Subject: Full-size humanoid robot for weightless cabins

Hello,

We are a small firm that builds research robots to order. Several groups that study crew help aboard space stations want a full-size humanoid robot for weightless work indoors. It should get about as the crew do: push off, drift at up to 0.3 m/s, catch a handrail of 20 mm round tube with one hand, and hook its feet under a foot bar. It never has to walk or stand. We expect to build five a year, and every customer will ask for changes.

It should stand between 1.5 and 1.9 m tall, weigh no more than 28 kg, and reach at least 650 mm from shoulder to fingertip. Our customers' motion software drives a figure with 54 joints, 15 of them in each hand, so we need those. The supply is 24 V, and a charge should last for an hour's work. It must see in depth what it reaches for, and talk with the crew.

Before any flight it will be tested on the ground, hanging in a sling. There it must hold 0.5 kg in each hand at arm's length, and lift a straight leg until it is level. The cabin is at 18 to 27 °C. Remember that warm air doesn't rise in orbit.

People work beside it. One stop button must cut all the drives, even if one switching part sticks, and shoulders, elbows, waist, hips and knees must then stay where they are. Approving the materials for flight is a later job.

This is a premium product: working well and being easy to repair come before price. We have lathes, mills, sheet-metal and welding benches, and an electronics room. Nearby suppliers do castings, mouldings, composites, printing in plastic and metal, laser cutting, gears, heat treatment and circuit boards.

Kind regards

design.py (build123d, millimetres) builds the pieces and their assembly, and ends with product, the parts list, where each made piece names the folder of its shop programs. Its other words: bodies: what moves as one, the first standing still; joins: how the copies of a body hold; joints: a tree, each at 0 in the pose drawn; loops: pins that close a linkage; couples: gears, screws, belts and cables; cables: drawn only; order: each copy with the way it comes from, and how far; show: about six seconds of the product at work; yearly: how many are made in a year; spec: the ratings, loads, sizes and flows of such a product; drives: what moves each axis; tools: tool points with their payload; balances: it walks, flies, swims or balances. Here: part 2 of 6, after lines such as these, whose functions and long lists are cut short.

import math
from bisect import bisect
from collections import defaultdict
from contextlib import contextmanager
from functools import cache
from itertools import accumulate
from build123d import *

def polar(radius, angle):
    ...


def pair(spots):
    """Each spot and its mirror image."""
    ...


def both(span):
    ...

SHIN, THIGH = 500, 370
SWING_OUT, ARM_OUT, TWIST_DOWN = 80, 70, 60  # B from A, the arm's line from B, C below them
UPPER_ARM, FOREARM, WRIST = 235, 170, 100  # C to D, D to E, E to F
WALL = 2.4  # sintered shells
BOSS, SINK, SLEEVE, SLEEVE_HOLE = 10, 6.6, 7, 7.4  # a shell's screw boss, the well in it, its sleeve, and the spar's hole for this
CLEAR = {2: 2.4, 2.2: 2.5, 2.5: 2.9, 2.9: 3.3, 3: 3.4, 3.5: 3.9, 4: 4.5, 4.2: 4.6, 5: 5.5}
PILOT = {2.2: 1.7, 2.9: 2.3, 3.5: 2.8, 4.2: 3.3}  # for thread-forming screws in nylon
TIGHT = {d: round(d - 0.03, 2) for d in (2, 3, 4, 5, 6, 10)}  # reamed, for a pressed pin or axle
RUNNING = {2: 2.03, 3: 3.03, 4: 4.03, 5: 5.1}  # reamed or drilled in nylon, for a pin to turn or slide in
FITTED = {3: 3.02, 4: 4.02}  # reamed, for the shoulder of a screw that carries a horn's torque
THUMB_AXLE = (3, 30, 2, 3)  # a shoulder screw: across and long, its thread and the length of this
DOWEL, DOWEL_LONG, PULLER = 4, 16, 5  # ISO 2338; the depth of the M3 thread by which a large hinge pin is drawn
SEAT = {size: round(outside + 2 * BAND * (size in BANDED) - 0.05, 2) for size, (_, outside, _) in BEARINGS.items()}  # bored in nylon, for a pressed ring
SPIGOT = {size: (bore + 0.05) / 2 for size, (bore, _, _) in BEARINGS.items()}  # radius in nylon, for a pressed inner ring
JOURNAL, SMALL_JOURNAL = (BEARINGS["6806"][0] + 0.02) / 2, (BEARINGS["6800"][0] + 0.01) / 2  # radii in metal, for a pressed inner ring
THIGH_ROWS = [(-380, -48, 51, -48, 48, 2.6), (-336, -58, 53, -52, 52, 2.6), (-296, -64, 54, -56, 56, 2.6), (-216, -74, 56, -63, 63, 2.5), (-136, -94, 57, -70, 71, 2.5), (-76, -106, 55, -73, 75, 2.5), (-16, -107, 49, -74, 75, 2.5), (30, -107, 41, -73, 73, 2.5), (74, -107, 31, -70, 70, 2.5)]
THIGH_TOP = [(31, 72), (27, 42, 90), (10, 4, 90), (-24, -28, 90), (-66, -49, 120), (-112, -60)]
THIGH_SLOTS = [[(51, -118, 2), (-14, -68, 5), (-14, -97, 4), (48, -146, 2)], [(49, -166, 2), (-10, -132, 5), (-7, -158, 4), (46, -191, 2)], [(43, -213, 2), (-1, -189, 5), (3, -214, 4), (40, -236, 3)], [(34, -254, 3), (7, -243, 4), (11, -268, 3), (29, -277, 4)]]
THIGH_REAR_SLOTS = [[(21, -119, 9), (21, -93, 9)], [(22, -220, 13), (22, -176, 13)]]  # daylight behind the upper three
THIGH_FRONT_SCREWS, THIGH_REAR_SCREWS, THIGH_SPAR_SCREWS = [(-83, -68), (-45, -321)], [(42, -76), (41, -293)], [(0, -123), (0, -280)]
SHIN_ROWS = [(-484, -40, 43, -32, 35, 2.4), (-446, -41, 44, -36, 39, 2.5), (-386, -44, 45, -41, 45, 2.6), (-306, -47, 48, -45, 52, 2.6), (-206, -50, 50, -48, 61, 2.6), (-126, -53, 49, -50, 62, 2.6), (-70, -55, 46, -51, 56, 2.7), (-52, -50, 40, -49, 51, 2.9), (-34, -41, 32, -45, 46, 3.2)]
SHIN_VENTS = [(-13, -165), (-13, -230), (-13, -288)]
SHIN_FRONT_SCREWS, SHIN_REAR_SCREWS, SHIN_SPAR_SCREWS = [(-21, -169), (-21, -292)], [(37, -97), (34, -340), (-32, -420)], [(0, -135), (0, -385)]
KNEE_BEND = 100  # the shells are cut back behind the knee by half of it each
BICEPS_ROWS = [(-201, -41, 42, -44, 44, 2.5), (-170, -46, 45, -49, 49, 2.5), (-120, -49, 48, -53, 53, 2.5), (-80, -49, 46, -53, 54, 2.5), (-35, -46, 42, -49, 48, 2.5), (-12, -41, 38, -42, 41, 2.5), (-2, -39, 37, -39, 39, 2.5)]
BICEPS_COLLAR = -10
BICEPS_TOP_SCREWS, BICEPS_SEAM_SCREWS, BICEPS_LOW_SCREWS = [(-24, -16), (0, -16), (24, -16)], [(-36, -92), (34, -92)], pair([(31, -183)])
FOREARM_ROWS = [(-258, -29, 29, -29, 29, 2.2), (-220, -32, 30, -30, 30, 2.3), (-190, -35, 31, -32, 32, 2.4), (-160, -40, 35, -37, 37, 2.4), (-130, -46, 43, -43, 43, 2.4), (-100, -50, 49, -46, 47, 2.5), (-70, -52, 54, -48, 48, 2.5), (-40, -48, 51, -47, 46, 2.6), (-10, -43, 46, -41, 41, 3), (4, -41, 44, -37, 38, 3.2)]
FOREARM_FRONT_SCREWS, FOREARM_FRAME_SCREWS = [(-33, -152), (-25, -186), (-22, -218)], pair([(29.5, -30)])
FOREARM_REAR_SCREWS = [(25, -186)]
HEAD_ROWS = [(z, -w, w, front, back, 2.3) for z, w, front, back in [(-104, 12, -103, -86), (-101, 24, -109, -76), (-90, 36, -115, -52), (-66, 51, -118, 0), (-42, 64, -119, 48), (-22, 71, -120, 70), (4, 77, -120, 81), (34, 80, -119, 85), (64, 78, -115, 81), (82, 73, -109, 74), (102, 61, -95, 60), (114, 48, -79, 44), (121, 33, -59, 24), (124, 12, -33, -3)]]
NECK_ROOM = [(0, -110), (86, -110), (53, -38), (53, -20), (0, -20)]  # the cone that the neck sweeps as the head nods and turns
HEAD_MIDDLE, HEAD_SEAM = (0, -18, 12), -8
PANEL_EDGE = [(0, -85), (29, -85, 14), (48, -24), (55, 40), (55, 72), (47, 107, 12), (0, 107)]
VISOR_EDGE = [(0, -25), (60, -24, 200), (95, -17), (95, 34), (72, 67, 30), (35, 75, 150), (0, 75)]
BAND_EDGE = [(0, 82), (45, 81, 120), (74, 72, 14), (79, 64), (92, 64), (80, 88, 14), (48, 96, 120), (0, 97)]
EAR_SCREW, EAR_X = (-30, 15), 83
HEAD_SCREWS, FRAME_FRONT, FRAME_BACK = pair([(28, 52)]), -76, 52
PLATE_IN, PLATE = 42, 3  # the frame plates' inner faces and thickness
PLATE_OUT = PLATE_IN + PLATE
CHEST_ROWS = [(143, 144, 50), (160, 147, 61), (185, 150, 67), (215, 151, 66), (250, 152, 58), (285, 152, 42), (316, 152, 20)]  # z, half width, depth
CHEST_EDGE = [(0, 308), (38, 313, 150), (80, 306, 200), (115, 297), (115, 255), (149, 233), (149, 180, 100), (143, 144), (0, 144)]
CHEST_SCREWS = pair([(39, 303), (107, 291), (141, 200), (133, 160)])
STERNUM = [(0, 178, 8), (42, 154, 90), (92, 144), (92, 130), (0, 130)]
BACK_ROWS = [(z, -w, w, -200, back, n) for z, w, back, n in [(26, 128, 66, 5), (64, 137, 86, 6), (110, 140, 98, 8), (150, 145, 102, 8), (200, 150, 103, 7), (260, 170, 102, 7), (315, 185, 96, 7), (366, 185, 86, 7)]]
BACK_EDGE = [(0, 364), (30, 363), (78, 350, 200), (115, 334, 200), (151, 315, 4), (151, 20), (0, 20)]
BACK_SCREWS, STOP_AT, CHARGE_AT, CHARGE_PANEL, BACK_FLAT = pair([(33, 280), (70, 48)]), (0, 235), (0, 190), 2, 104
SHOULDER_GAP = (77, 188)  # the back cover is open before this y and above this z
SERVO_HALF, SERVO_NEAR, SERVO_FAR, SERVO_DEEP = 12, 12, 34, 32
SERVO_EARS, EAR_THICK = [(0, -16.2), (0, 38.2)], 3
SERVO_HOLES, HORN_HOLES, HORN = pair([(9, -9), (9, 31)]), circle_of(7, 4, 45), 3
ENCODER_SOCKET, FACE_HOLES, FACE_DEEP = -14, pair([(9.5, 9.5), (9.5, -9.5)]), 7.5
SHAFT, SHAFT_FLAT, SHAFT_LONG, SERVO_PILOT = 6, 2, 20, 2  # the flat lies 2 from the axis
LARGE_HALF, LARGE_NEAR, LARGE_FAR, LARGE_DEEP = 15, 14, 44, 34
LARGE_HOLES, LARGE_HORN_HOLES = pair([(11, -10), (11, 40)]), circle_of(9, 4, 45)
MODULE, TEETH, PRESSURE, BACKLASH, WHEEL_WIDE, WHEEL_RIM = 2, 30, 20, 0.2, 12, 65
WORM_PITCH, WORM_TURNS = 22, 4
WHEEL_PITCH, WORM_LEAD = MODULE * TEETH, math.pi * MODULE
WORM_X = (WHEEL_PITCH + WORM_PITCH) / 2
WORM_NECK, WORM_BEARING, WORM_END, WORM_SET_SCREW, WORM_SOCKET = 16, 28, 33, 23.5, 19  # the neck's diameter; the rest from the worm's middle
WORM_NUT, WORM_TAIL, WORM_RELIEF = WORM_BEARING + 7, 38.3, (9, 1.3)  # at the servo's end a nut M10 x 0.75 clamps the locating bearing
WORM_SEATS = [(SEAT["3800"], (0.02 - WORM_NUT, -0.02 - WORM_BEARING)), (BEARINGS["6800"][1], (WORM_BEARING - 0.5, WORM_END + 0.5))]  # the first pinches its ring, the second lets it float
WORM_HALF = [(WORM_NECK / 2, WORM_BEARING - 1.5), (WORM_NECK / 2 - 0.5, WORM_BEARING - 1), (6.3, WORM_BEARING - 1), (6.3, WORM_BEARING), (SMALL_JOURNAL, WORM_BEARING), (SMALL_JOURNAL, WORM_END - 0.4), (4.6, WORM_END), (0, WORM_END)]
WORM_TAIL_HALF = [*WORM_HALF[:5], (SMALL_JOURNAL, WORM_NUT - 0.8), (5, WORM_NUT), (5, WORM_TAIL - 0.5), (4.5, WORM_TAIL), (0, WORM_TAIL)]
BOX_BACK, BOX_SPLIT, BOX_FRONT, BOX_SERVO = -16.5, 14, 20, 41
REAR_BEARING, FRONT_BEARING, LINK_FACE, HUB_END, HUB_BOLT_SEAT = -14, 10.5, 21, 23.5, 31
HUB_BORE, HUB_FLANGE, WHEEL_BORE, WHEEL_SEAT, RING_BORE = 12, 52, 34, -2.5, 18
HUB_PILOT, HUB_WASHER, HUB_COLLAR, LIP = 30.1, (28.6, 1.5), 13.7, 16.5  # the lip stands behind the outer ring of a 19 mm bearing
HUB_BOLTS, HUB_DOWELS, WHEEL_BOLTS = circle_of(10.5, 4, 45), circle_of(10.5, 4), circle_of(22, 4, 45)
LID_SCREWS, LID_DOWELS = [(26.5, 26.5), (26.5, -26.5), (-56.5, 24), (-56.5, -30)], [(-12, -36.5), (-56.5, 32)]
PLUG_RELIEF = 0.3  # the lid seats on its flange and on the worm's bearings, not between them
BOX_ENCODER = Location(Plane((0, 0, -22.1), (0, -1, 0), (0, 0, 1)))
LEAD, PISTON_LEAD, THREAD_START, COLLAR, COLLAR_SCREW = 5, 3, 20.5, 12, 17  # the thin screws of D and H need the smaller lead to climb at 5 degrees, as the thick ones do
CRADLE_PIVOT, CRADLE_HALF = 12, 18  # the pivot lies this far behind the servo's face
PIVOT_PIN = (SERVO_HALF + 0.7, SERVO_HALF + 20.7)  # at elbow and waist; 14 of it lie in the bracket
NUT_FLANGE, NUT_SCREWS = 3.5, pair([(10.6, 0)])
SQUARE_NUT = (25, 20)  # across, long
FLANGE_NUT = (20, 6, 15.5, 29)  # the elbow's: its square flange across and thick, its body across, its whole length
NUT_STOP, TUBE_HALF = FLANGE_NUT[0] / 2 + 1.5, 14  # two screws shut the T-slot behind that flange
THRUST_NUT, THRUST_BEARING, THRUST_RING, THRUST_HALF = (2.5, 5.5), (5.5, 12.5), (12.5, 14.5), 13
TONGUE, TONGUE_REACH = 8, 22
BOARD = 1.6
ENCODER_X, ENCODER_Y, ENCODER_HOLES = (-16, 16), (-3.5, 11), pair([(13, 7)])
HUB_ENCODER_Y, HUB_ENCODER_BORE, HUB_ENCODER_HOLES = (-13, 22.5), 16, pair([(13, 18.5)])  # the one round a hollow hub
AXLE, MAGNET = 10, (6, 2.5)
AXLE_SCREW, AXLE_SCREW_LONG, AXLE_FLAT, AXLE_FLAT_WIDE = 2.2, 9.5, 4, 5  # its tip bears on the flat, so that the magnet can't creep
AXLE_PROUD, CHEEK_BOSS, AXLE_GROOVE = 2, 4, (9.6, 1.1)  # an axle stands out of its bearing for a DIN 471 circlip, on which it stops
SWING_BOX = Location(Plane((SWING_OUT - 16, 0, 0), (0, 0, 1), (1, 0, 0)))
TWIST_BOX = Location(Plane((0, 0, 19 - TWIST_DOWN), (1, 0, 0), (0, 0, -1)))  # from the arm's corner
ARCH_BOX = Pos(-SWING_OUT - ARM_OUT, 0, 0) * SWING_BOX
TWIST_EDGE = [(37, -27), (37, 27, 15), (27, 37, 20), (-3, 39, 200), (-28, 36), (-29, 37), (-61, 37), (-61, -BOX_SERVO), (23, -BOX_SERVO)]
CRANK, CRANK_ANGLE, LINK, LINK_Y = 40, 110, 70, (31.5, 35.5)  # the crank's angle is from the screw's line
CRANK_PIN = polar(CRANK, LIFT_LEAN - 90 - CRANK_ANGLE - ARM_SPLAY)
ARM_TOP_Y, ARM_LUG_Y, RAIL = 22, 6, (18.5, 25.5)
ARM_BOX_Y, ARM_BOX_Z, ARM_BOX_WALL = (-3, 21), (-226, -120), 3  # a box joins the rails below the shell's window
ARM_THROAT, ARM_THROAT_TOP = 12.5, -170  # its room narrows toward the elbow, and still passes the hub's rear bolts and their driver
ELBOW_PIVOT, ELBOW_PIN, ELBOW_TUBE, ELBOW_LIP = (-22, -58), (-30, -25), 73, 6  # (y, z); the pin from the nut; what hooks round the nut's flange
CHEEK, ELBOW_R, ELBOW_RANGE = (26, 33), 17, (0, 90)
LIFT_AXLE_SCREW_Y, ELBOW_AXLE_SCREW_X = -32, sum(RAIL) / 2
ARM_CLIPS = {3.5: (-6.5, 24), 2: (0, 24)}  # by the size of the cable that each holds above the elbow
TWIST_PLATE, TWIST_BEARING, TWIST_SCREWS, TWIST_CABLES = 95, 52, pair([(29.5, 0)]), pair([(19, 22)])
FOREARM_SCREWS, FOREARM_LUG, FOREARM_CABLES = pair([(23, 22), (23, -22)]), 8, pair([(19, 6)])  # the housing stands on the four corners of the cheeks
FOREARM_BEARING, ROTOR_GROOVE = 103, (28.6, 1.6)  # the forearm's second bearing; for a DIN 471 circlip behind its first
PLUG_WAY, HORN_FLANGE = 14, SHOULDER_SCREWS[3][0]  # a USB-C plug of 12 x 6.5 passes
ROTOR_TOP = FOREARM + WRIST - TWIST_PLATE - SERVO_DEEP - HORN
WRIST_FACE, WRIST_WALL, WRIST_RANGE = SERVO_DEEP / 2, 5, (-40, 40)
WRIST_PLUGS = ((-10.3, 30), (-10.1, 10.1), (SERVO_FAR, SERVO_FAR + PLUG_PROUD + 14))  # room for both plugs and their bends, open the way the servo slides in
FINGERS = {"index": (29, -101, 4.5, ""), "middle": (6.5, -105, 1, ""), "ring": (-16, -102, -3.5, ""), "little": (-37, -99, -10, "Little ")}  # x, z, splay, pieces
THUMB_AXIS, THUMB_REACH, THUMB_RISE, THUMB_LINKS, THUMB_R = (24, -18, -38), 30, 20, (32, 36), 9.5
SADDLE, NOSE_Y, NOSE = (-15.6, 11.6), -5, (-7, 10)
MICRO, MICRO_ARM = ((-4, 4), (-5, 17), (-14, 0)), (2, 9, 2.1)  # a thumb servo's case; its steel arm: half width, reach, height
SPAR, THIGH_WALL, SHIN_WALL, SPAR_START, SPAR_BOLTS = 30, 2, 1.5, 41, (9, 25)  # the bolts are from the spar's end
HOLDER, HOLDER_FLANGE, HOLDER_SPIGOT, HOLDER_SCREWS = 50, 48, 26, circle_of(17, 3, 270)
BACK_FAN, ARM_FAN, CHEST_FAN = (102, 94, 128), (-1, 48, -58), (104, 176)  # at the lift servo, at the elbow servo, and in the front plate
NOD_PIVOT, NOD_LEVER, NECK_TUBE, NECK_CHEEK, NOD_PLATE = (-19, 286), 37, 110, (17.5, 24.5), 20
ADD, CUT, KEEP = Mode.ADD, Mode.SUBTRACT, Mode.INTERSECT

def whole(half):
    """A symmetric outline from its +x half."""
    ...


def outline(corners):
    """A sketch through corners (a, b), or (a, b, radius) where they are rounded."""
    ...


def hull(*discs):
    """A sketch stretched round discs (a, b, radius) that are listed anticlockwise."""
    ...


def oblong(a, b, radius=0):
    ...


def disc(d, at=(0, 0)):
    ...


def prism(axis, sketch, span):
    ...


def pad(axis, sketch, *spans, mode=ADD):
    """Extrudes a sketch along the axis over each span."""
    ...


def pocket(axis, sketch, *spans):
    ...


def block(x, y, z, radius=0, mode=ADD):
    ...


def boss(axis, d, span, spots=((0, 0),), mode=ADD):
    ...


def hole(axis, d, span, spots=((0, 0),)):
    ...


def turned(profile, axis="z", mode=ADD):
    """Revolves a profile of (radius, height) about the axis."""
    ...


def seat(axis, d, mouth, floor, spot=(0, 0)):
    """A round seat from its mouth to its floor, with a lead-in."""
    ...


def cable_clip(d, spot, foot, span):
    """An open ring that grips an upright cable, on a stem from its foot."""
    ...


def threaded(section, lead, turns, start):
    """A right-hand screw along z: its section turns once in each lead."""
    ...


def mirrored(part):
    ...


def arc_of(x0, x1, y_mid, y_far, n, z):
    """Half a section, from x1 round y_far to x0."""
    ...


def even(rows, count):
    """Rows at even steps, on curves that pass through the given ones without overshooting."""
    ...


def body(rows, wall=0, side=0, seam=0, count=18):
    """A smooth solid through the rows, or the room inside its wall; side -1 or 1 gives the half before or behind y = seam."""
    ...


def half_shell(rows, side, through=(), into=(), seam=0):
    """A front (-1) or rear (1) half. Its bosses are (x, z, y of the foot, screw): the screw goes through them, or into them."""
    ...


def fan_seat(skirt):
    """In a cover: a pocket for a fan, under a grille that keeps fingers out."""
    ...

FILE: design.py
@cache
def make_large_circlip():
    with BuildPart() as clip:  # DIN 471, 30 x 1.5
        boss("z", 34, (0, 1.5), [(0, 0.8)])
        block((-6, 6), (-18.4, -12), (0, 1.5), 2)
        hole("z", ROTOR_GROOVE[0], (0, 1.5))
        block((-1.5, 1.5), (-20, 0), (0, 1.5), mode=CUT)
        hole("z", 2, (0, 1.5), pair([(3.7, -16.2)]))
    return clip.part


# ======================================================================== skin


def knee_relief(z, way):
    """The wedge behind the knee, for the shell above (1) or below (-1) it."""
    reach = math.tan(math.radians(KNEE_BEND / 2))
    pocket("x", [(-4, z), (90, z + way * 94 * reach), (90, z - way * 20), (-4, z - way * 20)], (-120, 120))


def bosses(spots, foot, d):
    return [(x, z, foot, d) for x, z in spots]


def thigh_shell(side):
    front, rear, spar = bosses(THIGH_FRONT_SCREWS, 0, 2.9), bosses(THIGH_REAR_SCREWS, 0, 2.9), bosses(THIGH_SPAR_SCREWS, SPAR / 2, 3.5)
    with BuildPart() as shell:
        half_shell(THIGH_ROWS, side, *((front, rear + spar) if side < 0 else (rear + spar, front)))
        pocket("y", [*THIGH_TOP, (-112, 90), (31, 90)], (-90, 90))
        pocket("y", [(-46, -378), (-30, -353, 45), (32, -353, 45), (50, -378), (50, -390), (-46, -390)], (-90, 90))  # arch over the knee
        knee_relief(-THIGH, 1)
        for slot in THIGH_SLOTS if side < 0 else [*(hull(*ends) for ends in THIGH_REAR_SLOTS), THIGH_SLOTS[-1]]:
            pocket("y", slot, (-90, 90))
        if side < 0:
            hole("x", 4, (-125, 70), [(-12, -76), (-12, -293)])
    return shell.part


@cache
def make_thigh_front():
    return thigh_shell(-1)


@cache
def make_thigh_rear():
    return thigh_shell(1)


def shin_shell(side):
    front, rear, spar = bosses(SHIN_FRONT_SCREWS, 0, 2.9), bosses(SHIN_REAR_SCREWS, 0, 2.9), bosses(SHIN_SPAR_SCREWS, SPAR / 2, 3.5)
    with BuildPart() as shell:
        half_shell(SHIN_ROWS, side, *((front, rear + spar) if side < 0 else (rear + spar, front)))
        pocket("y", [(-37, -486), (-27, -466, 22), (30, -466, 22), (41, -486)], (-90, 90))  # arch over the ankle
        knee_relief(0, -1)
        for span in both((32, 70)):
            hole("x", 30, span, SHIN_VENTS)
        if side < 0:
            hole("x", 5, (-70, 70), [(-14, -97), (-14, -340)])
    return shell.part


@cache
def make_shin_front():
    return shin_shell(-1)


@cache
def make_shin_rear():
    return shin_shell(1)


def seam_ring(rows, z):
    """A fine groove round a limb's shell."""
    _, x0, x1, y0, y1, n = min(even(rows, 200), key=lambda row: abs(row[0] - z))
    floor = Face(Wire([arc_of(x0 + 0.6, x1 - 0.6, 0, far, n, 0) for far in (y0 + 0.6, y1 - 0.6)]))
    pocket("z", (disc(200) - floor).face(), (z - 0.4, z + 0.4))


def biceps_shell(side):
    top, seam, low = bosses(BICEPS_TOP_SCREWS, ARM_TOP_Y, 2.9), bosses(BICEPS_SEAM_SCREWS, 0, 2.9), bosses(BICEPS_LOW_SCREWS, ARM_LUG_Y, 2.9)
    with BuildPart() as shell:
        half_shell(BICEPS_ROWS, side, *((top, seam) if side < 0 else (seam + low, [])))
        seam_ring(BICEPS_ROWS, BICEPS_COLLAR)
        pocket("y", hull((-1, -106, 12.5), (-1, -49, 12.5)), (-90, 90))  # window on the elbow screw
        pocket("x", hull((-8, -146, 11), (-8, -123, 11)), *both((39, 70)))
        if side < 0:
            pocket("y", whole([(0, -131), (22, -131, 24), (35, -178, 60), (41, -203), (0, -203)]), (-90, -3))  # arch for the forearm
            hole("x", 3, (30, 70), [(-12, -62)])
        else:
            with Locations(Pos(ARM_FAN) * Rot(-90, 0, 0)):
                fan_seat(7)
    return shell.part


@cache
def make_biceps_front():
    return biceps_shell(-1)


@cache
def make_biceps_rear():
    return biceps_shell(1)


def forearm_shell(side):
    front, rear = bosses(FOREARM_FRONT_SCREWS, 0, 2.9), bosses(FOREARM_REAR_SCREWS, 0, 2.9)
    frame = bosses(FOREARM_FRAME_SCREWS, ELBOW_R, 2.9)
    with BuildPart() as shell:
        half_shell(FOREARM_ROWS, side, *((front, rear) if side < 0 else (rear + frame, front)))
        pocket("y", hull((2, -101, 13), (2, -64, 13)), (-90, 90))  # window
        pocket("x", hull((-8, -100, 13), (-8, -64, 13)), *both((40, 70)))
        if side < 0:
            pocket("y", oblong((-16, 16), (-45, 10), 3), (-90, -10))  # notch for the lever
            hole("y", 3.5, (-60, -10), [(36, -5), (-22, -5), (22, -237), (17, -244), (25, -244)])
    return shell.part


@cache
def make_forearm_front():
    return forearm_shell(-1)


@cache
def make_forearm_rear():
    return forearm_shell(1)


@cache
def head_body(size):
    """The head's form, a little larger or smaller about its middle."""
    return scale(body(HEAD_ROWS, count=22), size, about=HEAD_MIDDLE, mode=Mode.PRIVATE) if size != 1 else body(HEAD_ROWS, count=22)


def head_shell(side, foot):
    span = lambda a, b: sorted((a, b * side))
    with BuildPart() as shell:
        add(head_body(1))
        add(head_body(0.966).cut(*[prism("y", disc(BOSS, spot), span(foot, 200)) for spot in HEAD_SCREWS]), mode=CUT)
        block((-99, 99), span(HEAD_SEAM + 0.1 * side, 200), (-120, 140), mode=KEEP)
        turned(NECK_ROOM, mode=CUT)
        hole("y", CLEAR[2.9], span(foot - side, 200), HEAD_SCREWS)
        hole("y", SINK, span(foot + 2.5 * side, 200), HEAD_SCREWS)
    return shell.part


def face_layer(edge, inner, outer, back):
    """What lies between two sizes of the head's form, inside an outline and before y = back."""
    window = prism("y", whole(edge), (-150, back))
    return (head_body(outer) & window) - head_body(inner)


@cache
def make_face_shell():
    with BuildPart() as shell:
        add(head_shell(-1, FRAME_FRONT))
        add(face_layer(PANEL_EDGE, 0.984, 1.02, -40), mode=CUT)  # bed of the face panel
        for span in both((70, EAR_X - 3.5)):
            boss("x", 12, span, [EAR_SCREW])
        for span in both((69, 90)):
            hole("x", PILOT[2.9], span, [EAR_SCREW])
        pocket("y", camera_window(), (-150, -60))
    return shell.part


@cache
def make_skull():
    with BuildPart() as shell:
        add(head_shell(1, FRAME_BACK))
        hole("y", 3, (40, 120), [(x, z) for x in (-12, -6, 0, 6, 12) for z in (66, 72, 78)])  # sound holes
    return shell.part


def camera_window():
    return oblong((-42, 42), (16, 36), 8)


@cache
def make_face_panel():
    edge = [(max(p[0] - 0.3, 0), p[1] + 0.3 * (-1 if p[1] > 100 else p[1] < -80), *p[2:]) for p in PANEL_EDGE]
    with BuildPart() as panel:
        add(face_layer(edge, 0.985, 0.999, -40))
        turned(NECK_ROOM, mode=CUT)
        pocket("y", camera_window(), (-150, -60))
        hole("y", SINK, (-150, -60), HEAD_SCREWS)
    return panel.part


@cache
def make_visor():
    with BuildPart() as visor:
        add(face_layer(VISOR_EDGE, 1.018, 1.045, -19))
        for span in both((EAR_X - 3.5, EAR_X)):
            boss("x", 14, span, [EAR_SCREW])
        for span in both((70, EAR_X - 3.5)):
            pocket("x", oblong((EAR_SCREW[0] - 6.5, 0), (EAR_SCREW[1] - 6.5, EAR_SCREW[1] + 6.5), 3), span)
        hole("x", CLEAR[2.9], (-99, 99), [EAR_SCREW])
    return visor.part


@cache
def make_brow_band():
    with BuildPart() as band:
        add(face_layer(BAND_EDGE, 1.001, 1.05, -19))
    return band.part


@cache
def make_ear():
    """Its axis is z, which points away from the head; y is up. It leans out at the top as the head does."""
    with BuildPart() as ear:
        with Locations(Pos(0, 0, 3.2) * Rot(6, 0, 0)):
            turned([(0, 0), (31, 0), (33, -3), (34, -3), (34, 1.5, 1.4), (28, 3), (0, 3)])
        boss("z", 12, (0, 4))
        hole("z", CLEAR[2.9], (-1, 9))
        hole("z", SINK, (2.5, 9))
    return ear.part


def chest_half(wall, ridge=False):
    """One side of the chest, or of the room behind it. The two meet in a crease; the breastbone's is a ridge."""
    sections = []
    for z, w, depth in [r[:3] for r in even([(*r, 0, 0) for r in CHEST_ROWS], 10)]:
        shape = [(0, 0.85), (0.2, 0.8), (0.45, 0.72), (0.7, 0.58), (0.9, 0.3), (0.97, 0.05)] if ridge else [(0, 0.95), (0.2, 1), (0.45, 0.97), (0.7, 0.8), (0.9, 0.5), (1, 0.2)]
        spots = [(x * (w - wall), -PLATE_OUT - y * depth + wall * (1.2 + x), z) for x, y in shape]
        rear = -PLATE_IN + 9 + wall
        sections.append(Wire([Edge.make_spline(spots, parameters=list(range(len(spots)))), *Wire.make_polygon([spots[-1], (spots[-1][0], rear, z), (0, rear, z), spots[0]], close=False).edges()]))
    return Solid.make_loft(sections)


@cache
def make_chest_plate():
    right = lambda edge, span=(-130, -PLATE_OUT): prism("y", edge, span)
    rim = [(0, 305), (38, 310, 150), (80, 303, 200), (111, 295), (111, 253), (145, 231), (145, 140), (0, 140)]
    notch = lambda up: prism("y", whole([(p[0], p[1] + up * (p[1] > 130), *p[2:]) for p in STERNUM]), (-130, -60))
    with BuildPart() as half:
        add(chest_half(0) & right(CHEST_EDGE))
        add(notch(0) - chest_half(0, True), mode=CUT)
        room = (chest_half(WALL) & right(rim, (-130, -40))) - (notch(3) - chest_half(WALL, True))
        add(room.cut(*[prism("y", disc(BOSS, spot), (-130, 0)) for spot in CHEST_SCREWS[::2]]), mode=CUT)
        hole("y", CLEAR[3], (-60, -40), CHEST_SCREWS[::2])
        hole("y", SINK, (-130, -PLATE_OUT - 3), CHEST_SCREWS[::2])
    with BuildPart() as chest:
        add([half.part, mirrored(half.part)])
    return chest.part


@cache
def make_back_cover():
    with BuildPart() as cover:
        half_shell(BACK_ROWS, 1, bosses(BACK_SCREWS, PLATE_OUT, 3), seam=-PLATE_IN + 0.3)
        pad("y", whole(BACK_EDGE), (-60, 130), mode=KEEP)
        for span in both((40, 200)):
            block(span, (-60, SHOULDER_GAP[0]), (SHOULDER_GAP[1], 400), mode=CUT)
        for d, spot, panel in ((46, STOP_AT, 3), (36, CHARGE_AT, CHARGE_PANEL)):  # flats for the stop button and the charging socket
            boss("y", d, (BACK_FLAT - 5, BACK_FLAT), [spot])
            hole("y", 30, (90, BACK_FLAT - panel), [spot])
            hole("y", 16.2, (90, 110), [spot])
        hole("y", 4.5, (60, 120), pair([(69, 346), (110, 330), (146, 312)]))
        for z in range(100, 170, 12):  # vents
            pocket("y", hull((-40, z, 2), (40, z, 2)), (80, 120))
        for spot in pair([BACK_FAN]):
            with Locations(Pos(spot) * Rot(-90, 0, 0)):
                fan_seat(7)
    return cover.part


# ======================================================================== servos, worms and screws


def servo_case(half, near, far, deep, corner=2):
    block((-half, half), (-near, far), (-deep, 0), corner)
    for z in (-9, 6 - deep):  # seams of the case
        pocket("z", oblong((-half - 1, half + 1), (-near - 1, far + 1)) - oblong((0.3 - half, half - 0.3), (0.3 - near, far - 0.3), corner), (z, z + 0.4))
    for x in both((2.5, 9.5)):  # two bus sockets, Micro-Fit+ 2 x 2, 12 A
        block(x, (far - 3, far + 1), (6.3 - deep, 14.7 - deep), mode=CUT)


def flatted(d, flat):
    return (disc(d) - oblong((-d, d), (-d, -flat))).face()


@cache
def make_drive_servo_case():
    with BuildPart() as case:
        servo_case(SERVO_HALF, SERVO_NEAR, SERVO_FAR, SERVO_DEEP)
        block((-SERVO_HALF, SERVO_HALF), (-20, 42), (-EAR_THICK, 0), 3)
        hole("z", CLEAR[2.9], (-EAR_THICK, 0), SERVO_EARS)
        hole("z", 3, (-FACE_DEEP, 0), FACE_HOLES)
        block((-3, 3), (SERVO_FAR - 3, SERVO_FAR + 1), (ENCODER_SOCKET - 2, ENCODER_SOCKET + 2), mode=CUT)
        boss("z", 18.9, (0, SERVO_PILOT))
        hole("z", SHAFT + 0.1, (-8, SERVO_PILOT))
    return case.part


@cache
def make_drive_servo_shaft():
    with BuildPart() as shaft:
        boss("z", SHAFT, (-8, 2.2))
        pad("z", flatted(SHAFT, SHAFT_FLAT), (2.2, SHAFT_LONG))
    return shaft.part


make_lift_servo_case, make_lift_servo_shaft = make_drive_servo_case, make_drive_servo_shaft


@cache
def make_joint_servo_case():
    with BuildPart() as case:
        servo_case(SERVO_HALF, SERVO_NEAR, SERVO_FAR, SERVO_DEEP)
        hole("z", 2.5, (-SERVO_DEEP, 6 - SERVO_DEEP), SERVO_HOLES)
        hole("z", 12.1, (-8, 0))
    return case.part


def servo_horn(d, screw, holes):
    with BuildPart() as horn:
        turned([(0, -8), (6, -8), (6, 0.2), (d / 2, 0.2), (d / 2, HORN - 0.3), (d / 2 - 0.3, HORN), (0, HORN)])
        hole("z", screw, (0, HORN), holes)
    return horn.part


@cache
def make_joint_servo_horn():
    return servo_horn(20, 2, HORN_HOLES)


@cache
def make_large_servo_case():
    with BuildPart() as case:
        servo_case(LARGE_HALF, LARGE_NEAR, LARGE_FAR, LARGE_DEEP, 4)
        hole("z", 3, (-LARGE_DEEP, 6 - LARGE_DEEP), LARGE_HOLES)
        hole("z", 12.1, (-8, 0))
    return case.part


@cache
def make_large_servo_horn():
    return servo_horn(26, 3, LARGE_HORN_HOLES)


def half_thread(r):
    """Half the width of the worm's thread at a radius."""
    return WORM_LEAD / 4 - (r - WORM_PITCH / 2) * math.tan(math.radians(PRESSURE))


@cache
def make_worm():
    tip, root = WORM_PITCH / 2 + MODULE, WORM_PITCH / 2 - 1.25 * MODULE
    angle = lambda r: 360 / WORM_LEAD * half_thread(r)
    spot = lambda r, a: Vector(polar(r, 90 + a))
    radii = [root + (tip - root) * k / 8 for k in range(9)]
    flanks = [Edge.make_spline([spot(r, s * angle(r)) for r in radii]) for s in (1, -1)]
    lands = [Edge.make_three_point_arc(spot(r, angle(r)), spot(r, middle), spot(r, -angle(r))) for r, middle in ((tip, 0), (root, 180))]
    with BuildPart() as worm:
        add(threaded(Face(Wire([*flanks, *lands])), WORM_LEAD, WORM_TURNS, -WORM_TURNS * WORM_LEAD / 2))
        for s, half in ((1, WORM_HALF), (-1, WORM_TAIL_HALF)):
            turned([(r, s * z) for r, z in [(0, WORM_TURNS * WORM_LEAD / 2), (WORM_NECK / 2, WORM_TURNS * WORM_LEAD / 2), *half]])
        groove(WORM_RELIEF, -WORM_NUT - 0.3)
        hole("z", SHAFT + 0.02, (-WORM_TAIL, -WORM_SOCKET))
        hole("y", 4, (-9, 0), [(0, -WORM_SET_SCREW)])
    return worm.part


def tooth_gap(z):
    """What the worm's thread sweeps out of the wheel at a height: there it is a rack, and each point of it cuts as its normal passes the pitch point."""
    pitch, foot = WHEEL_PITCH / 2, WORM_X - math.sqrt((WORM_PITCH / 2 + 1.25 * MODULE) ** 2 - z * z)
    rack = lambda u, side: side * (half_thread(math.hypot(WORM_X - u, z)) + BACKLASH / 2) + WORM_LEAD * math.atan2(z, WORM_X - u) / math.tau

    def cut_by(u, side):
        along = (pitch - u) * 0.002 / (rack(u + 0.001, side) - rack(u - 0.001, side))
        return Vector(u, along, z).rotate(Axis.Z, math.degrees((rack(u, side) - along) / pitch))

    flanks = [Edge.make_spline([cut_by(foot + (WHEEL_RIM / 2 + 0.1 - foot) * k / 6, side) for k in range(7)], parameters=list(range(7))) for side in (1, -1)]
    roots = [Vector(p.X, p.Y).normalized() * foot + Vector(0, 0, z) for p in (flank @ 0 for flank in flanks)]
    return Wire([*flanks, Edge.make_line(flanks[0] @ 1, flanks[1] @ 1), *Wire.make_polygon([flanks[0] @ 0, *roots, flanks[1] @ 0], close=False).edges()])


@cache
def make_worm_wheel():
    """Throated, so that its teeth wrap the worm and touch it along a line."""
    half = WHEEL_WIDE / 2
    gap = Solid.make_loft([tooth_gap((half + 0.2) * k / 2) for k in range(-2, 3)])
    with BuildPart() as wheel:
        boss("z", WHEEL_RIM, (-half, half))
        Torus(WORM_X, WORM_PITCH / 2 - MODULE, mode=CUT)
        with PolarLocations(0, TEETH):
            add(gap, mode=CUT)
        seat("z", WHEEL_BORE + 0.05, WHEEL_WIDE / 2, -WHEEL_WIDE)
        hole("z", CLEAR[3], (-WHEEL_WIDE, WHEEL_WIDE), WHEEL_BOLTS)
        hole("z", 6, (-WHEEL_WIDE, WHEEL_SEAT), WHEEL_BOLTS)
    return wheel.part

HUB_PROFILE = [(HUB_BORE / 2, REAR_BEARING - 3.5), (RING_BORE / 2 - 0.03, REAR_BEARING - 3.5), (RING_BORE / 2 - 0.03, REAR_BEARING - 1), (14.5, REAR_BEARING - 1), (JOURNAL, REAR_BEARING - 0.5), (JOURNAL, REAR_BEARING + 7), (WHEEL_BORE / 2 - 0.4, REAR_BEARING + 7),
               (WHEEL_BORE / 2, REAR_BEARING + 7.4), (WHEEL_BORE / 2, WHEEL_WIDE / 2), (HUB_FLANGE / 2, WHEEL_WIDE / 2), (HUB_FLANGE / 2, FRONT_BEARING - 0.7), (16.8, FRONT_BEARING - 0.7), (16.8, FRONT_BEARING), (JOURNAL, FRONT_BEARING),
               (JOURNAL, HUB_END - 0.5), (14.5, HUB_END), (HUB_BORE / 2, HUB_END)]


@cache
def make_worm_hub():
    with BuildPart() as hub:
        turned(HUB_PROFILE)
        hole("z", 3, (WHEEL_WIDE / 2, FRONT_BEARING), WHEEL_BOLTS)
        hole("z", 4, (HUB_END - 11, HUB_END), HUB_BOLTS)
        hole("z", 3.3, (HUB_END - 13, HUB_END), HUB_BOLTS)
        hole("z", TIGHT[DOWEL], (HUB_BOLT_SEAT - DOWEL_LONG - 1, HUB_END), HUB_DOWELS)
    return hub.part


@cache
def make_hub_washer():
    """It spreads the bolts' load over the nylon, and shuts the dowels in."""
    d, thick = HUB_WASHER
    with BuildPart() as washer:
        boss("z", d, (0, thick))
        hole("z", HUB_COLLAR + 0.3, (0, thick))
        hole("z", CLEAR[4], (0, thick), HUB_BOLTS)
    return washer.part


def worm_room():
    """What case and lid leave free for a worm set."""
    hole("z", 66.5, (REAR_BEARING + 7.2, FRONT_BEARING))
    hole("z", SEAT["6806"], (REAR_BEARING, FRONT_BEARING + 7))
    hole("z", 38.5, (BOX_BACK - 1, BOX_FRONT + 1))
    for d, span in ((27.4, (-14.5, 14.5)), (LIP + 0.4, (-BOX_SERVO, WORM_END + 1)), *WORM_SEATS):
        hole("y", d, span, [(-WORM_X, 0)])


def worm_plug(play=0):
    """The part of a lid that reaches down to the worm's axis and caps its bearings."""
    span = (0 if play else PLUG_RELIEF, BOX_SPLIT)
    return [prism("z", oblong((-52 - play, -24 + play), (-WORM_TAIL - 0.3 - play, WORM_END + 2 + play), 1), span), prism("z", oblong((-55.8 - play, -30), (-16 - play, 16 + play), 1), span), prism("z", disc(66.1 + 2 * play), (FRONT_BEARING - 0.1 * bool(play), BOX_SPLIT))]


def encoder_bosses(height, spots=ENCODER_HOLES):
    boss("z", 5.5, (BOARD, BOARD + height + 1), spots)
    hole("z", PILOT[2.2], (BOARD, 7.3), spots)


def worm_case(screws=LID_SCREWS, dowels=LID_DOWELS):
    for plug in worm_plug(0.2):
        add(plug, mode=CUT)
    with Locations(BOX_ENCODER):
        encoder_bosses(4, HUB_ENCODER_HOLES)
    worm_room()
    hole("y", SEAT["3800"], (-BOX_SERVO, 2.2 - BOX_SERVO), [(-WORM_X, 0)])  # for the servo's pilot
    hole("y", PILOT[2.9], (-BOX_SERVO, 9 - BOX_SERVO), [(y - WORM_X, 0) for _, y in SERVO_EARS])
    hole("x", 4.5, (-90, -WORM_X), [(-WORM_SET_SCREW, 0)])  # for the key of the set screw, and for grease
    hole("z", PILOT[2.9], (3, BOX_SPLIT), screws)
    hole("z", TIGHT[DOWEL], (BOX_FRONT - DOWEL_LONG - 1, BOX_SPLIT), dowels)


def worm_lid(screws=LID_SCREWS, dowels=LID_DOWELS):
    for plug in worm_plug():
        add(plug)
    worm_room()
    hole("y", LIP + 0.4, (0, WORM_END + 2), [(-WORM_X, 0)])  # lets the cutter in to the far seat; the case's wall shuts it
    hole("x", 4.5, (-56, -WORM_X), [(-WORM_SET_SCREW, 0)])
    hole("z", CLEAR[2.9], (BOX_SPLIT, 40), screws)
    hole("z", 6.2, (BOX_SPLIT + 3, 40), screws)
    hole("z", RUNNING[DOWEL], (BOX_SPLIT, BOX_FRONT), dowels)


def hub_seat(top=50):
    """Where a link bolts to a worm hub. Four dowels carry the torque: 16 MPa on the nylon at 20 N m."""
    seat("z", HUB_PILOT, LINK_FACE, HUB_END)
    hole("z", CLEAR[4], (LINK_FACE, top), HUB_BOLTS)
    hole("z", RUNNING[DOWEL], (LINK_FACE, top), HUB_DOWELS)
    hole("z", 29, (HUB_BOLT_SEAT, top))
    boss("z", HUB_COLLAR, (HUB_BOLT_SEAT, HUB_BOLT_SEAT + HUB_WASHER[1] + 0.5))  # keeps the cable off the washer's edge
    hole("z", HUB_BORE, (LINK_FACE, top))


@cache
def make_ring_magnet():
    with BuildPart() as ring:
        boss("z", 28, (0, 2.5))
        seat("z", RING_BORE, 2.5, 0)
    return ring.part


@cache
def make_magnet():
    with BuildPart() as magnet:
        boss("z", MAGNET[0], (0, MAGNET[1]))
        chamfer(magnet.edges().filter_by(GeomType.CIRCLE), 0.15)
    return magnet.part


@cache
def make_encoder_board():
    with BuildPart() as board:
        block(ENCODER_X, ENCODER_Y, (0, BOARD), 1.5)
        hole("z", 2.4, (0, BOARD), ENCODER_HOLES)
    return board.part


@cache
def make_hub_encoder_board():
    with BuildPart() as board:
        block(ENCODER_X, HUB_ENCODER_Y, (0, BOARD), 1.5)
        hole("z", HUB_ENCODER_BORE, (0, BOARD))
        hole("z", 2.4, (0, BOARD), HUB_ENCODER_HOLES)
    return board.part


# An axle's length; how far its screw and its bearing's face lie from the magnet's end
AXLES = {"Lift axle": (2 * HOLDER, HOLDER + LIFT_AXLE_SCREW_Y, HOLDER - PLATE_IN - 5),
         "Elbow axle": (2 * CHEEK[1] + AXLE_PROUD, CHEEK[1] + AXLE_PROUD - ELBOW_AXLE_SCREW_X, AXLE_PROUD),
         "Nod axle": (2 * NECK_CHEEK[1] + AXLE_PROUD, NECK_CHEEK[1] + AXLE_PROUD, AXLE_PROUD)}


def groove(size, low):
    """For a circlip: its floor's diameter and its width."""
    d, wide = size
    turned([(d / 2, low), (d / 2 + 2, low), (d / 2 + 2, low + wide), (d / 2, low + wide)], mode=CUT)


def axle(length, screw_at, proud):
    """Its end at z = 0 holds the encoder's magnet."""
    r = SMALL_JOURNAL
    with BuildPart() as part:
        turned([(0, -length), (r - 0.5, -length), (r, 0.5 - length), (r, -0.2), (r - 0.2, 0), (0, 0)])
        hole("z", MAGNET[0] + 0.1, (-MAGNET[1], 0))
        groove(AXLE_GROOVE, -proud)
        block((-r, r), (AXLE_FLAT, r + 1), (-screw_at - AXLE_FLAT_WIDE / 2, AXLE_FLAT_WIDE / 2 - screw_at), mode=CUT)
    return part.part


def axle_screw_hole(axis, spots):
    """From the axle at the origin, outward along the axis; the screw's tip lands before its head does."""
    floor = AXLE_FLAT + AXLE_SCREW_LONG - 0.5
    hole(axis, PILOT[AXLE_SCREW], (0, floor), spots)
    hole(axis, 4.6, (floor, 18), spots)


def lead_screw(d, turns, lead=LEAD):
    """Round thread, simplified to four steps a turn. The end is machined for a nut, a 3800 bearing, and the servo's shaft with its set screw."""
    depth, start = 0.85, THRUST_NUT[0]
    with BuildPart() as screw:
        centres = [Vector(*polar(depth, 90 * k), THREAD_START + lead * k / 4) for k in range(4 * turns + 1)]
        rims = [Edge.make_circle(d / 2 - depth, Plane(centre)) for centre in centres]
        flanks = [Face.extrude(rim, b - a) for rim, a, b in zip(rims, centres, centres[1:])]
        add(Solid(Shell([*flanks, Face(Wire([rims[0]])), Face(Wire([rims[-1]]))])).fix())
        turned([(0, start), (4.7, start), (5, start + 0.3), (5, THRUST_BEARING[1]), (COLLAR / 2 + 0.1, THRUST_BEARING[1]), (COLLAR / 2 + 0.1, THREAD_START), (0, THREAD_START)])
        hole("z", SHAFT + 0.02, (start, SHAFT_LONG + 0.3))
        hole("y", 4, (-COLLAR, 0), [(0, COLLAR_SCREW)])
    return screw.part


@cache
def make_piston_screw():
    return lead_screw(12, 28, PISTON_LEAD)


@cache
def make_waist_screw():
    return lead_screw(20, 25)


@cache
def make_shoulder_screw():
    return lead_screw(20, 38)


@cache
def make_piston_nut():
    across, thick, body_d, long = FLANGE_NUT
    with BuildPart() as nut:
        block((-across / 2, across / 2), (-across / 2, across / 2), (0, thick), 1)
        turned([(0, thick), (body_d / 2, thick), (body_d / 2, long - 0.5), (body_d / 2 - 0.5, long), (0, long)])
        hole("z", 12.1, (0, long))
    return nut.part


@cache
def make_neck_nut():
    with BuildPart() as nut:
        turned([(6.05, 0), (13, 0), (13, NUT_FLANGE), (7.75, NUT_FLANGE), (7.75, 16.5), (7.25, 17), (6.05, 17)])
        hole("z", CLEAR[2.2], (0, NUT_FLANGE), NUT_SCREWS)
    return nut.part


@cache
def make_square_nut():
    across, long = SQUARE_NUT
    with BuildPart() as nut:
        block((-across / 2, across / 2), (-across / 2, across / 2), (-long / 2, long / 2), 2)
        hole("z", 20.1, (-long, long))
    return nut.part


make_waist_nut = make_shoulder_nut = make_square_nut


def nut_cage(x):
    """A block round a square nut, which slides in along y."""
    across, long = SQUARE_NUT
    block(x, (-15, 15), (-14, 14), 3)
    block((0.02 - across / 2, across / 2 - 0.02), (-16, 16), (0.02 - long / 2, long / 2 - 0.02), mode=CUT)
    hole("z", 21.5, (-15, 15))


def thrust_plan():
    return oblong((-THRUST_HALF, THRUST_HALF), (-THRUST_HALF, THRUST_HALF), 3.5)


def screw_seat():
    """The block on a drive servo's face. The screw pushes its bearing against the lip, and pulls it against the thrust ring."""
    low, high = THRUST_BEARING
    pad("z", hull((0, -7, 13), (0, 37, 5)), (0, 8))
    pad("z", thrust_plan(), (0, high))
    hole("z", PILOT[2.9], (0, 8), SERVO_EARS)
    seat("z", SEAT["3800"], high, low)
    seat("z", 19.1, 0, SERVO_PILOT + 0.2)
    hole("z", LIP + 0.4, (0, high))
    hole("z", CLEAR[3], (0, high), FACE_HOLES)


@cache
def make_thrust_ring():
    span = (0, THRUST_RING[1] - THRUST_RING[0])
    with BuildPart() as ring:
        pad("z", thrust_plan(), span)
        hole("z", LIP, span)
        hole("z", CLEAR[3], span, FACE_HOLES)
    return ring.part


@cache
def make_screw_cradle():
    with BuildPart() as cradle:
        pad("x", outline([(-7, 12), (-7, -CRADLE_PIVOT - 7, 6.9), (7, -CRADLE_PIVOT - 7, 6.9), (7, 12)]), *both((SERVO_HALF + 0.3, CRADLE_HALF)))
        block((-CRADLE_HALF, CRADLE_HALF), (-7, 7), (0, 12))
        screw_seat()
        hole("x", RUNNING[5], (-20, 20), [(0, -CRADLE_PIVOT)])
    return cradle.part


make_waist_cradle = make_screw_cradle


def tube_end(length, bore):
    """A nut tube runs from its pin at z = 0 down to its nut at -length."""
    pad("x", outline([(-7, -TONGUE_REACH), (7, -TONGUE_REACH), (7, 7, 6.9), (-7, 7, 6.9)]), (-TONGUE / 2, TONGUE / 2))
    hole("x", RUNNING[5], (-9, 9))
    hole("z", bore, (-length, -TONGUE_REACH - 3))
    hole("y", 4, (0, 20), [(0, -TONGUE_REACH - 7)])  # lets the powder out, and the air as the screw runs in


# ======================================================================== shoulder and arm


def swing_section(d, span):
    boss("z", d, span)
    pad("z", outline([(-61, -BOX_SERVO, 3), (3, -BOX_SERVO, 2), (3, -20), (-20, -20), (-20, 29), (-30, 37), (-61, 37, 3)]), span)
    boss("z", 9, span, LID_SCREWS[:2])


@cache
def make_shoulder_case():
    with BuildPart() as case:
        with Locations(SWING_BOX):
            swing_section(72, (BOX_BACK, BOX_SPLIT))
            turned([(33, BOX_BACK), (36, BOX_BACK), (36, -25), (35, -26), (33, -26)])  # skirt round the encoder
            block((30, 40), (-2.5, 2.5), (-27, -21), mode=CUT)  # for its lead
        pad("y", hull((0, 0, 13), (44, -20, 4), (44, 20, 4)), (-37, -27), (27, PLATE_IN - 1))
        pad("y", hull((0, 0, 13), (*CRANK_PIN, 6.5)), (27, PLATE_IN - 1))
        for span in both((27, PLATE_IN - 0.5)):
            boss("y", 22, span)
            boss("y", 12.6, (span[0] - 0.4, span[1] + 0.4))
        pocket("y", disc(64, CRANK_PIN) - disc(30), (LINK_Y[0] - 0.4, LINK_Y[1] + 0.4))  # fork for the link
        hole("y", TIGHT[AXLE], (-50, 50))
        axle_screw_hole("z", [(0, LIFT_AXLE_SCREW_Y)])
        hole("y", TIGHT[5], (20, 50), [CRANK_PIN])
        with Locations(SWING_BOX):
            worm_case()
    return case.part


@cache
def make_shoulder_lid():
    with BuildPart() as lid:
        swing_section(76, (BOX_SPLIT, BOX_FRONT))
        worm_lid()
    return lid.part


@cache
def make_shoulder_arch():
    middle = (-25, -25)
    ring = lambda outer, inner: ((disc(2 * outer, middle) - disc(2 * inner, middle) if inner else disc(2 * outer, middle)) & oblong((-28, 40), (-17, 40))).face()
    with BuildPart() as arch:
        with Locations(TWIST_BOX):
            pad("z", TWIST_EDGE, (BOX_BACK, BOX_SPLIT))
        pad("y", [(27, -25), (27, 27, 51), (-61, 26), (-61, -25)], *both((17, 23)))
        for window in (ring(43, 33), ring(25, 0), oblong((-47, -37), (-17, 17), 1.5)):
            pocket("y", window, (-30, 30))
        block((-61, -52), (-23, 23), (-25, 26))
        with Locations(ARCH_BOX):
            turned([(0, LINK_FACE), (26, LINK_FACE), (26, LINK_FACE + 1), (22, LINK_FACE + 4.1), (0, LINK_FACE + 4.1)])
            hub_seat(35)
        with Locations(TWIST_BOX):
            worm_case()
    return arch.part


@cache
def make_twist_lid():
    with BuildPart() as lid:
        pad("z", TWIST_EDGE, (BOX_SPLIT, BOX_FRONT))
        worm_lid()
    return lid.part


@cache
def make_upper_arm_frame():
    elbow, (front, back), (low, high) = -UPPER_ARM, ARM_BOX_Y, ARM_BOX_Z
    with BuildPart() as frame:
        boss("z", 62, (-8, -2))
        block((-29, 29), (-ARM_TOP_Y, ARM_TOP_Y), (-22, -2), 3)
        pad("x", [(-22, -20), (-31, -52, 20), (-27, -150, 60), (-14, elbow + 55, 40), (-13, elbow - 13, 12.9), (13, elbow - 13, 12.9), (22, elbow + 35, 30), (22, -20)], *both(RAIL))
        pad("x", [(front, high), (front, low), (back - 6, low), (back, elbow + 32), (back, high)], (-RAIL[0], RAIL[0]))  # box; it carries the twist of a bent arm
        block((-RAIL[0], RAIL[0]), (front + ARM_BOX_WALL, back - ARM_BOX_WALL), (ARM_THROAT_TOP, high), 2, CUT)
        block((-ARM_THROAT, ARM_THROAT), (front + ARM_BOX_WALL, ARM_THROAT), ARM_BOX_Z, 2, CUT)
        for span in both((RAIL[1] - 1, 37)):
            block(span, (-ARM_LUG_Y, ARM_LUG_Y), (-192, -172), 2)
        pocket("x", [(-20, elbow + 28), (5, elbow + 29, 3), (5, elbow + 38, 3), (-20, elbow + 45)], (-30, 30))  # the forearm's shell folds into this
        for d, (x, y) in ARM_CLIPS.items():
            for u in {x, -x}:
                cable_clip(d, (u, y), (u, back), (-157, -152))
        hole("x", TIGHT[AXLE], (-40, 40), [(0, elbow)])
        axle_screw_hole("y", pair([(ELBOW_AXLE_SCREW_X, elbow)]))
        for span in both((RAIL[0], PIVOT_PIN[1])):
            boss("x", 15, span, [ELBOW_PIVOT])
        hole("x", TIGHT[5], (-40, 40), [ELBOW_PIVOT])
        hole("y", PILOT[2.9], (-ARM_TOP_Y, 8 - ARM_TOP_Y), BICEPS_TOP_SCREWS)
        hole("y", PILOT[2.9], (-3, ARM_LUG_Y), BICEPS_LOW_SCREWS)
        with Locations(Pos(0, 0, TWIST_DOWN) * TWIST_BOX):
            hub_seat(42)
    return frame.part


@cache
def make_elbow_tube():
    across, thick, body_d, _ = FLANGE_NUT
    mouth = -ELBOW_TUBE - thick - ELBOW_LIP
    with BuildPart() as tube:
        pad("z", whole([(0, -13), (6, -13), (14, -7), (14, 7), (6, 13), (0, 13)]), (-ELBOW_TUBE, -TONGUE_REACH))
        block((-TUBE_HALF, TUBE_HALF), (-13, NUT_STOP + 5), (mouth, 4 - ELBOW_TUBE), 2)
        tube_end(ELBOW_TUBE + thick, 13)
        block((0.02 - across / 2, across / 2 - 0.02), (-across / 2, 20), (0.02 - ELBOW_TUBE - thick, -0.02 - ELBOW_TUBE), mode=CUT)  # T-slot: the nut pushes and pulls by its flange
        pocket("z", hull((0, 0, body_d / 2 + 0.2), (0, 20, body_d / 2 + 0.2)), (mouth, -ELBOW_TUBE - 1))
        hole("x", PILOT[2.9], (-TUBE_HALF, TUBE_HALF), [(NUT_STOP, -ELBOW_TUBE - thick / 2)])
    return tube.part


@cache
def make_elbow_axle():
    return axle(*AXLES["Elbow axle"])


def cheek_bearings(cheek):
    """Seats for two 6800 bearings that go in from outside, and the bosses of an encoder on each outer face."""
    for s in (1, -1):
        with Locations(Location(Plane((s * (cheek[1] + CHEEK_BOSS + BOARD), 0, 0), (0, -s, 0), (-s, 0, 0))) * Rot(0, 0, 180)):
            encoder_bosses(CHEEK_BOSS)
        seat("x", SEAT["6800"], s * cheek[1], s * (cheek[1] - 5))
    hole("x", LIP, (-cheek[1], cheek[1]))


def twist_plate(cables):
    """What carries a joint servo by its back, and the twist housing round it: the face is z = 0, the plate lies behind it."""
    boss("z", 78, (-4, 0))
    turned([(34.5, 0), (36.3, 0), (36.3, 1), (35.8, 1.5), (34.5, 1.5)])  # pilot
    block((-14, 14), (20, 40), (0, 2), mode=CUT)
    hole("z", CLEAR[2.5], (-4, 0), SERVO_HOLES)
    hole("z", PLUG_WAY, (-4, 2), cables)


@cache
def make_forearm_frame():
    y, z = ELBOW_PIN
    with BuildPart() as frame:
        pad("x", outline([(-ELBOW_R, 4 - TWIST_PLATE), (ELBOW_R, 4 - TWIST_PLATE), (ELBOW_R, ELBOW_R, ELBOW_R - 0.1), (-ELBOW_R, ELBOW_R, ELBOW_R - 0.1)]), *both(CHEEK))
        pocket("x", hull((0, -74, 9), (0, -64, 9)), (-40, 40))
        pad("z", whole([(0, -40), (16, -40, 8), (CHEEK[1], -22, 8), (CHEEK[1], 6), (CHEEK[0], 6), (CHEEK[0], -16, 14), (0, -16)]), (-51, -34))  # bridge; it runs into the whole thickness of both cheeks
        pad("x", [(-ELBOW_R, -24), (-ELBOW_R, -35), (-23, -35), (-23, -34)], *both(CHEEK))  # gussets
        pad("x", [(y + 8, z + 10, 7), (y - 10, z + 14, 6), (y - 18, z - 8, 6), (y - 17, -44), (y + 8, -44)], *both((TONGUE / 2 + 0.4, 14)))  # lever
        hole("x", TIGHT[5], (-20, 20), [ELBOW_PIN])
        cheek_bearings(CHEEK)
        hole("y", PILOT[2.9], (ELBOW_R - 9, ELBOW_R), FOREARM_FRAME_SCREWS)
        with Locations(Pos(0, 0, -TWIST_PLATE) * Rot(0, 180, 0)):
            twist_plate(FOREARM_CABLES)
            hole("z", 13.6, (0, 2), FOREARM_SCREWS)
            for u, v in FOREARM_SCREWS:  # each boss runs into a cheek
                pad("z", hull((u, v, 5.5), (math.copysign(sum(CHEEK) / 2, u), math.copysign(ELBOW_R - 4, v), 3.4)), (-16, 0))
            hole("z", PILOT[3.5], (-13, 0), FOREARM_SCREWS)
    return frame.part


def twist_bell(profile):
    """A housing that stands on a twist plate, over the servo."""
    turned([(36.5, 0), (39, 0), (39, 31), (25, TWIST_BEARING - 1), *profile, (36.5, 30)])
    block((-12.6, 12.6), (20, 40), (0, SERVO_DEEP + 0.5), mode=CUT)  # window for the servo's end and its plugs


@cache
def make_twist_housing():
    top = TWIST_BEARING + 7
    with BuildPart() as housing:
        twist_bell([(25, top), (19.2, top), (19.2, TWIST_BEARING - 2), (21, 49.5)])
        for span in both((24.5, 37.5)):
            block(span, (-5, 5), (0, 4), 1)
        hole("z", CLEAR[2.9], (0, 4), TWIST_SCREWS)
        hole("z", SINK, (4, TWIST_BEARING), TWIST_SCREWS)
        seat("z", SEAT["6806"], top, TWIST_BEARING)
    return housing.part


@cache
def make_forearm_housing():
    """Two bearings, 51 apart, take the hand's moment off the servo. The neck between them passes the shell's bosses."""
    near, far = TWIST_BEARING + 7, FOREARM_BEARING
    with BuildPart() as housing:
        twist_bell([(25, near + 3), (19.5, near + 9), (19.5, far - 6.5), (25, far - 2), (25, far + 7), (19.2, far + 7), (19.2, far - 1), (16, far - 4), (16, near + 5), (19.2, near + 1), (19.2, TWIST_BEARING - 2), (21, 49.5)])
        boss("z", 13, (0, FOREARM_LUG), FOREARM_SCREWS)
        hole("z", CLEAR[3.5], (0, FOREARM_LUG), FOREARM_SCREWS)
        hole("z", SINK + 0.6, (FOREARM_LUG, TWIST_BEARING), FOREARM_SCREWS)
        seat("z", SEAT["6806"], TWIST_BEARING - 5, near)
        seat("z", SEAT["6806"], far + 7, far)
    return housing.part


def spigot_profile(*bearings):
    """A journal for each bearing of a twist housing, and a shoulder behind the last; z = 0 is the horn's face."""
    r, free, profile = SPIGOT["6806"], SPIGOT["6806"] - 0.3, []
    for start in (z - SERVO_DEEP - HORN for z in bearings):
        profile += [(free, start - 4), (r, start - 3), (r, start + 7), (free, start + 8)]
    return [(free - 0.5, 0), (free, 0.5), *profile[:-1], (16.8, profile[-2][1])]


def twist_spigot(profile):
    """The end that bolts to a joint servo's horn and runs in the housing."""
    top = profile[-1][1] + 3
    turned([(0, 0), *profile, (16.8, top), (0, top)])
    hole("z", 23, (HORN_FLANGE, top))
    hole("z", FITTED[3], (0, HORN_FLANGE), HORN_HOLES)
    pocket("x", oblong((-PLUG_WAY / 2, PLUG_WAY / 2), (HORN_FLANGE + 0.5, 13), 2), (-20, 20))  # the cable leaves here


ROTOR_PROFILE, HEAD_PROFILE = spigot_profile(TWIST_BEARING, FOREARM_BEARING), spigot_profile(TWIST_BEARING)
ROTOR_CLIP = TWIST_BEARING - SERVO_DEEP - HORN - ROTOR_GROOVE[1]


@cache
def make_forearm_rotor():
    back, neck = -WRIST_FACE - WRIST_WALL, ROTOR_TOP - ROTOR_PROFILE[-1][1] - 3
    with BuildPart() as rotor:
        turned([(11.5, 39), (20.5, 39), (16.3, 47), (16.3, neck), (11.5, neck)])
        with Locations(Pos(0, 0, ROTOR_TOP) * Rot(180, 0, 0)):
            twist_spigot(ROTOR_PROFILE)
            groove(ROTOR_GROOVE, ROTOR_CLIP)
        pad("x", oblong((-14.8, 14.8), (-13, 40), 4), (back, WRIST_FACE))
        boss("z", 50.6, (-20, ROTOR_TOP), mode=KEEP)
        block((-WRIST_FACE, 30), (-SERVO_HALF - 0.2, SERVO_HALF + 0.2), (-20, SERVO_FAR + 3), mode=CUT)
        hole("z", 23, (30, 50))
        hole("x", CLEAR[2.5], (back, 0), SERVO_HOLES)
        hole("x", 5, (back - 1, -WRIST_FACE - 2.2), SERVO_HOLES)
        hole("x", RUNNING[5], (back, 0))
        block(*WRIST_PLUGS, 1, CUT)
    return rotor.part


# ======================================================================== hand


def finger_place(name):
    x, z, splay, _ = FINGERS[name]
    return Pos(x, 0, z) * Rot(0, -splay, 0)


SWING_SERVO = Pos(THUMB_AXIS) * Location(Plane((0, 0, SADDLE[0] - 0.4), (0, 1, 0), (0, 0, 1)))
NOSE_SERVO = Location(Plane((0, NOSE[0], 0), (0, 0, 1), (0, -1, 0)))
THUMB_BOLT = MICRO_ARM[2] + THUMB_AXLE[1]  # the thumb's axle: it is screwed into the swing servo's shaft, passes the whole saddle and runs in the palm's lug
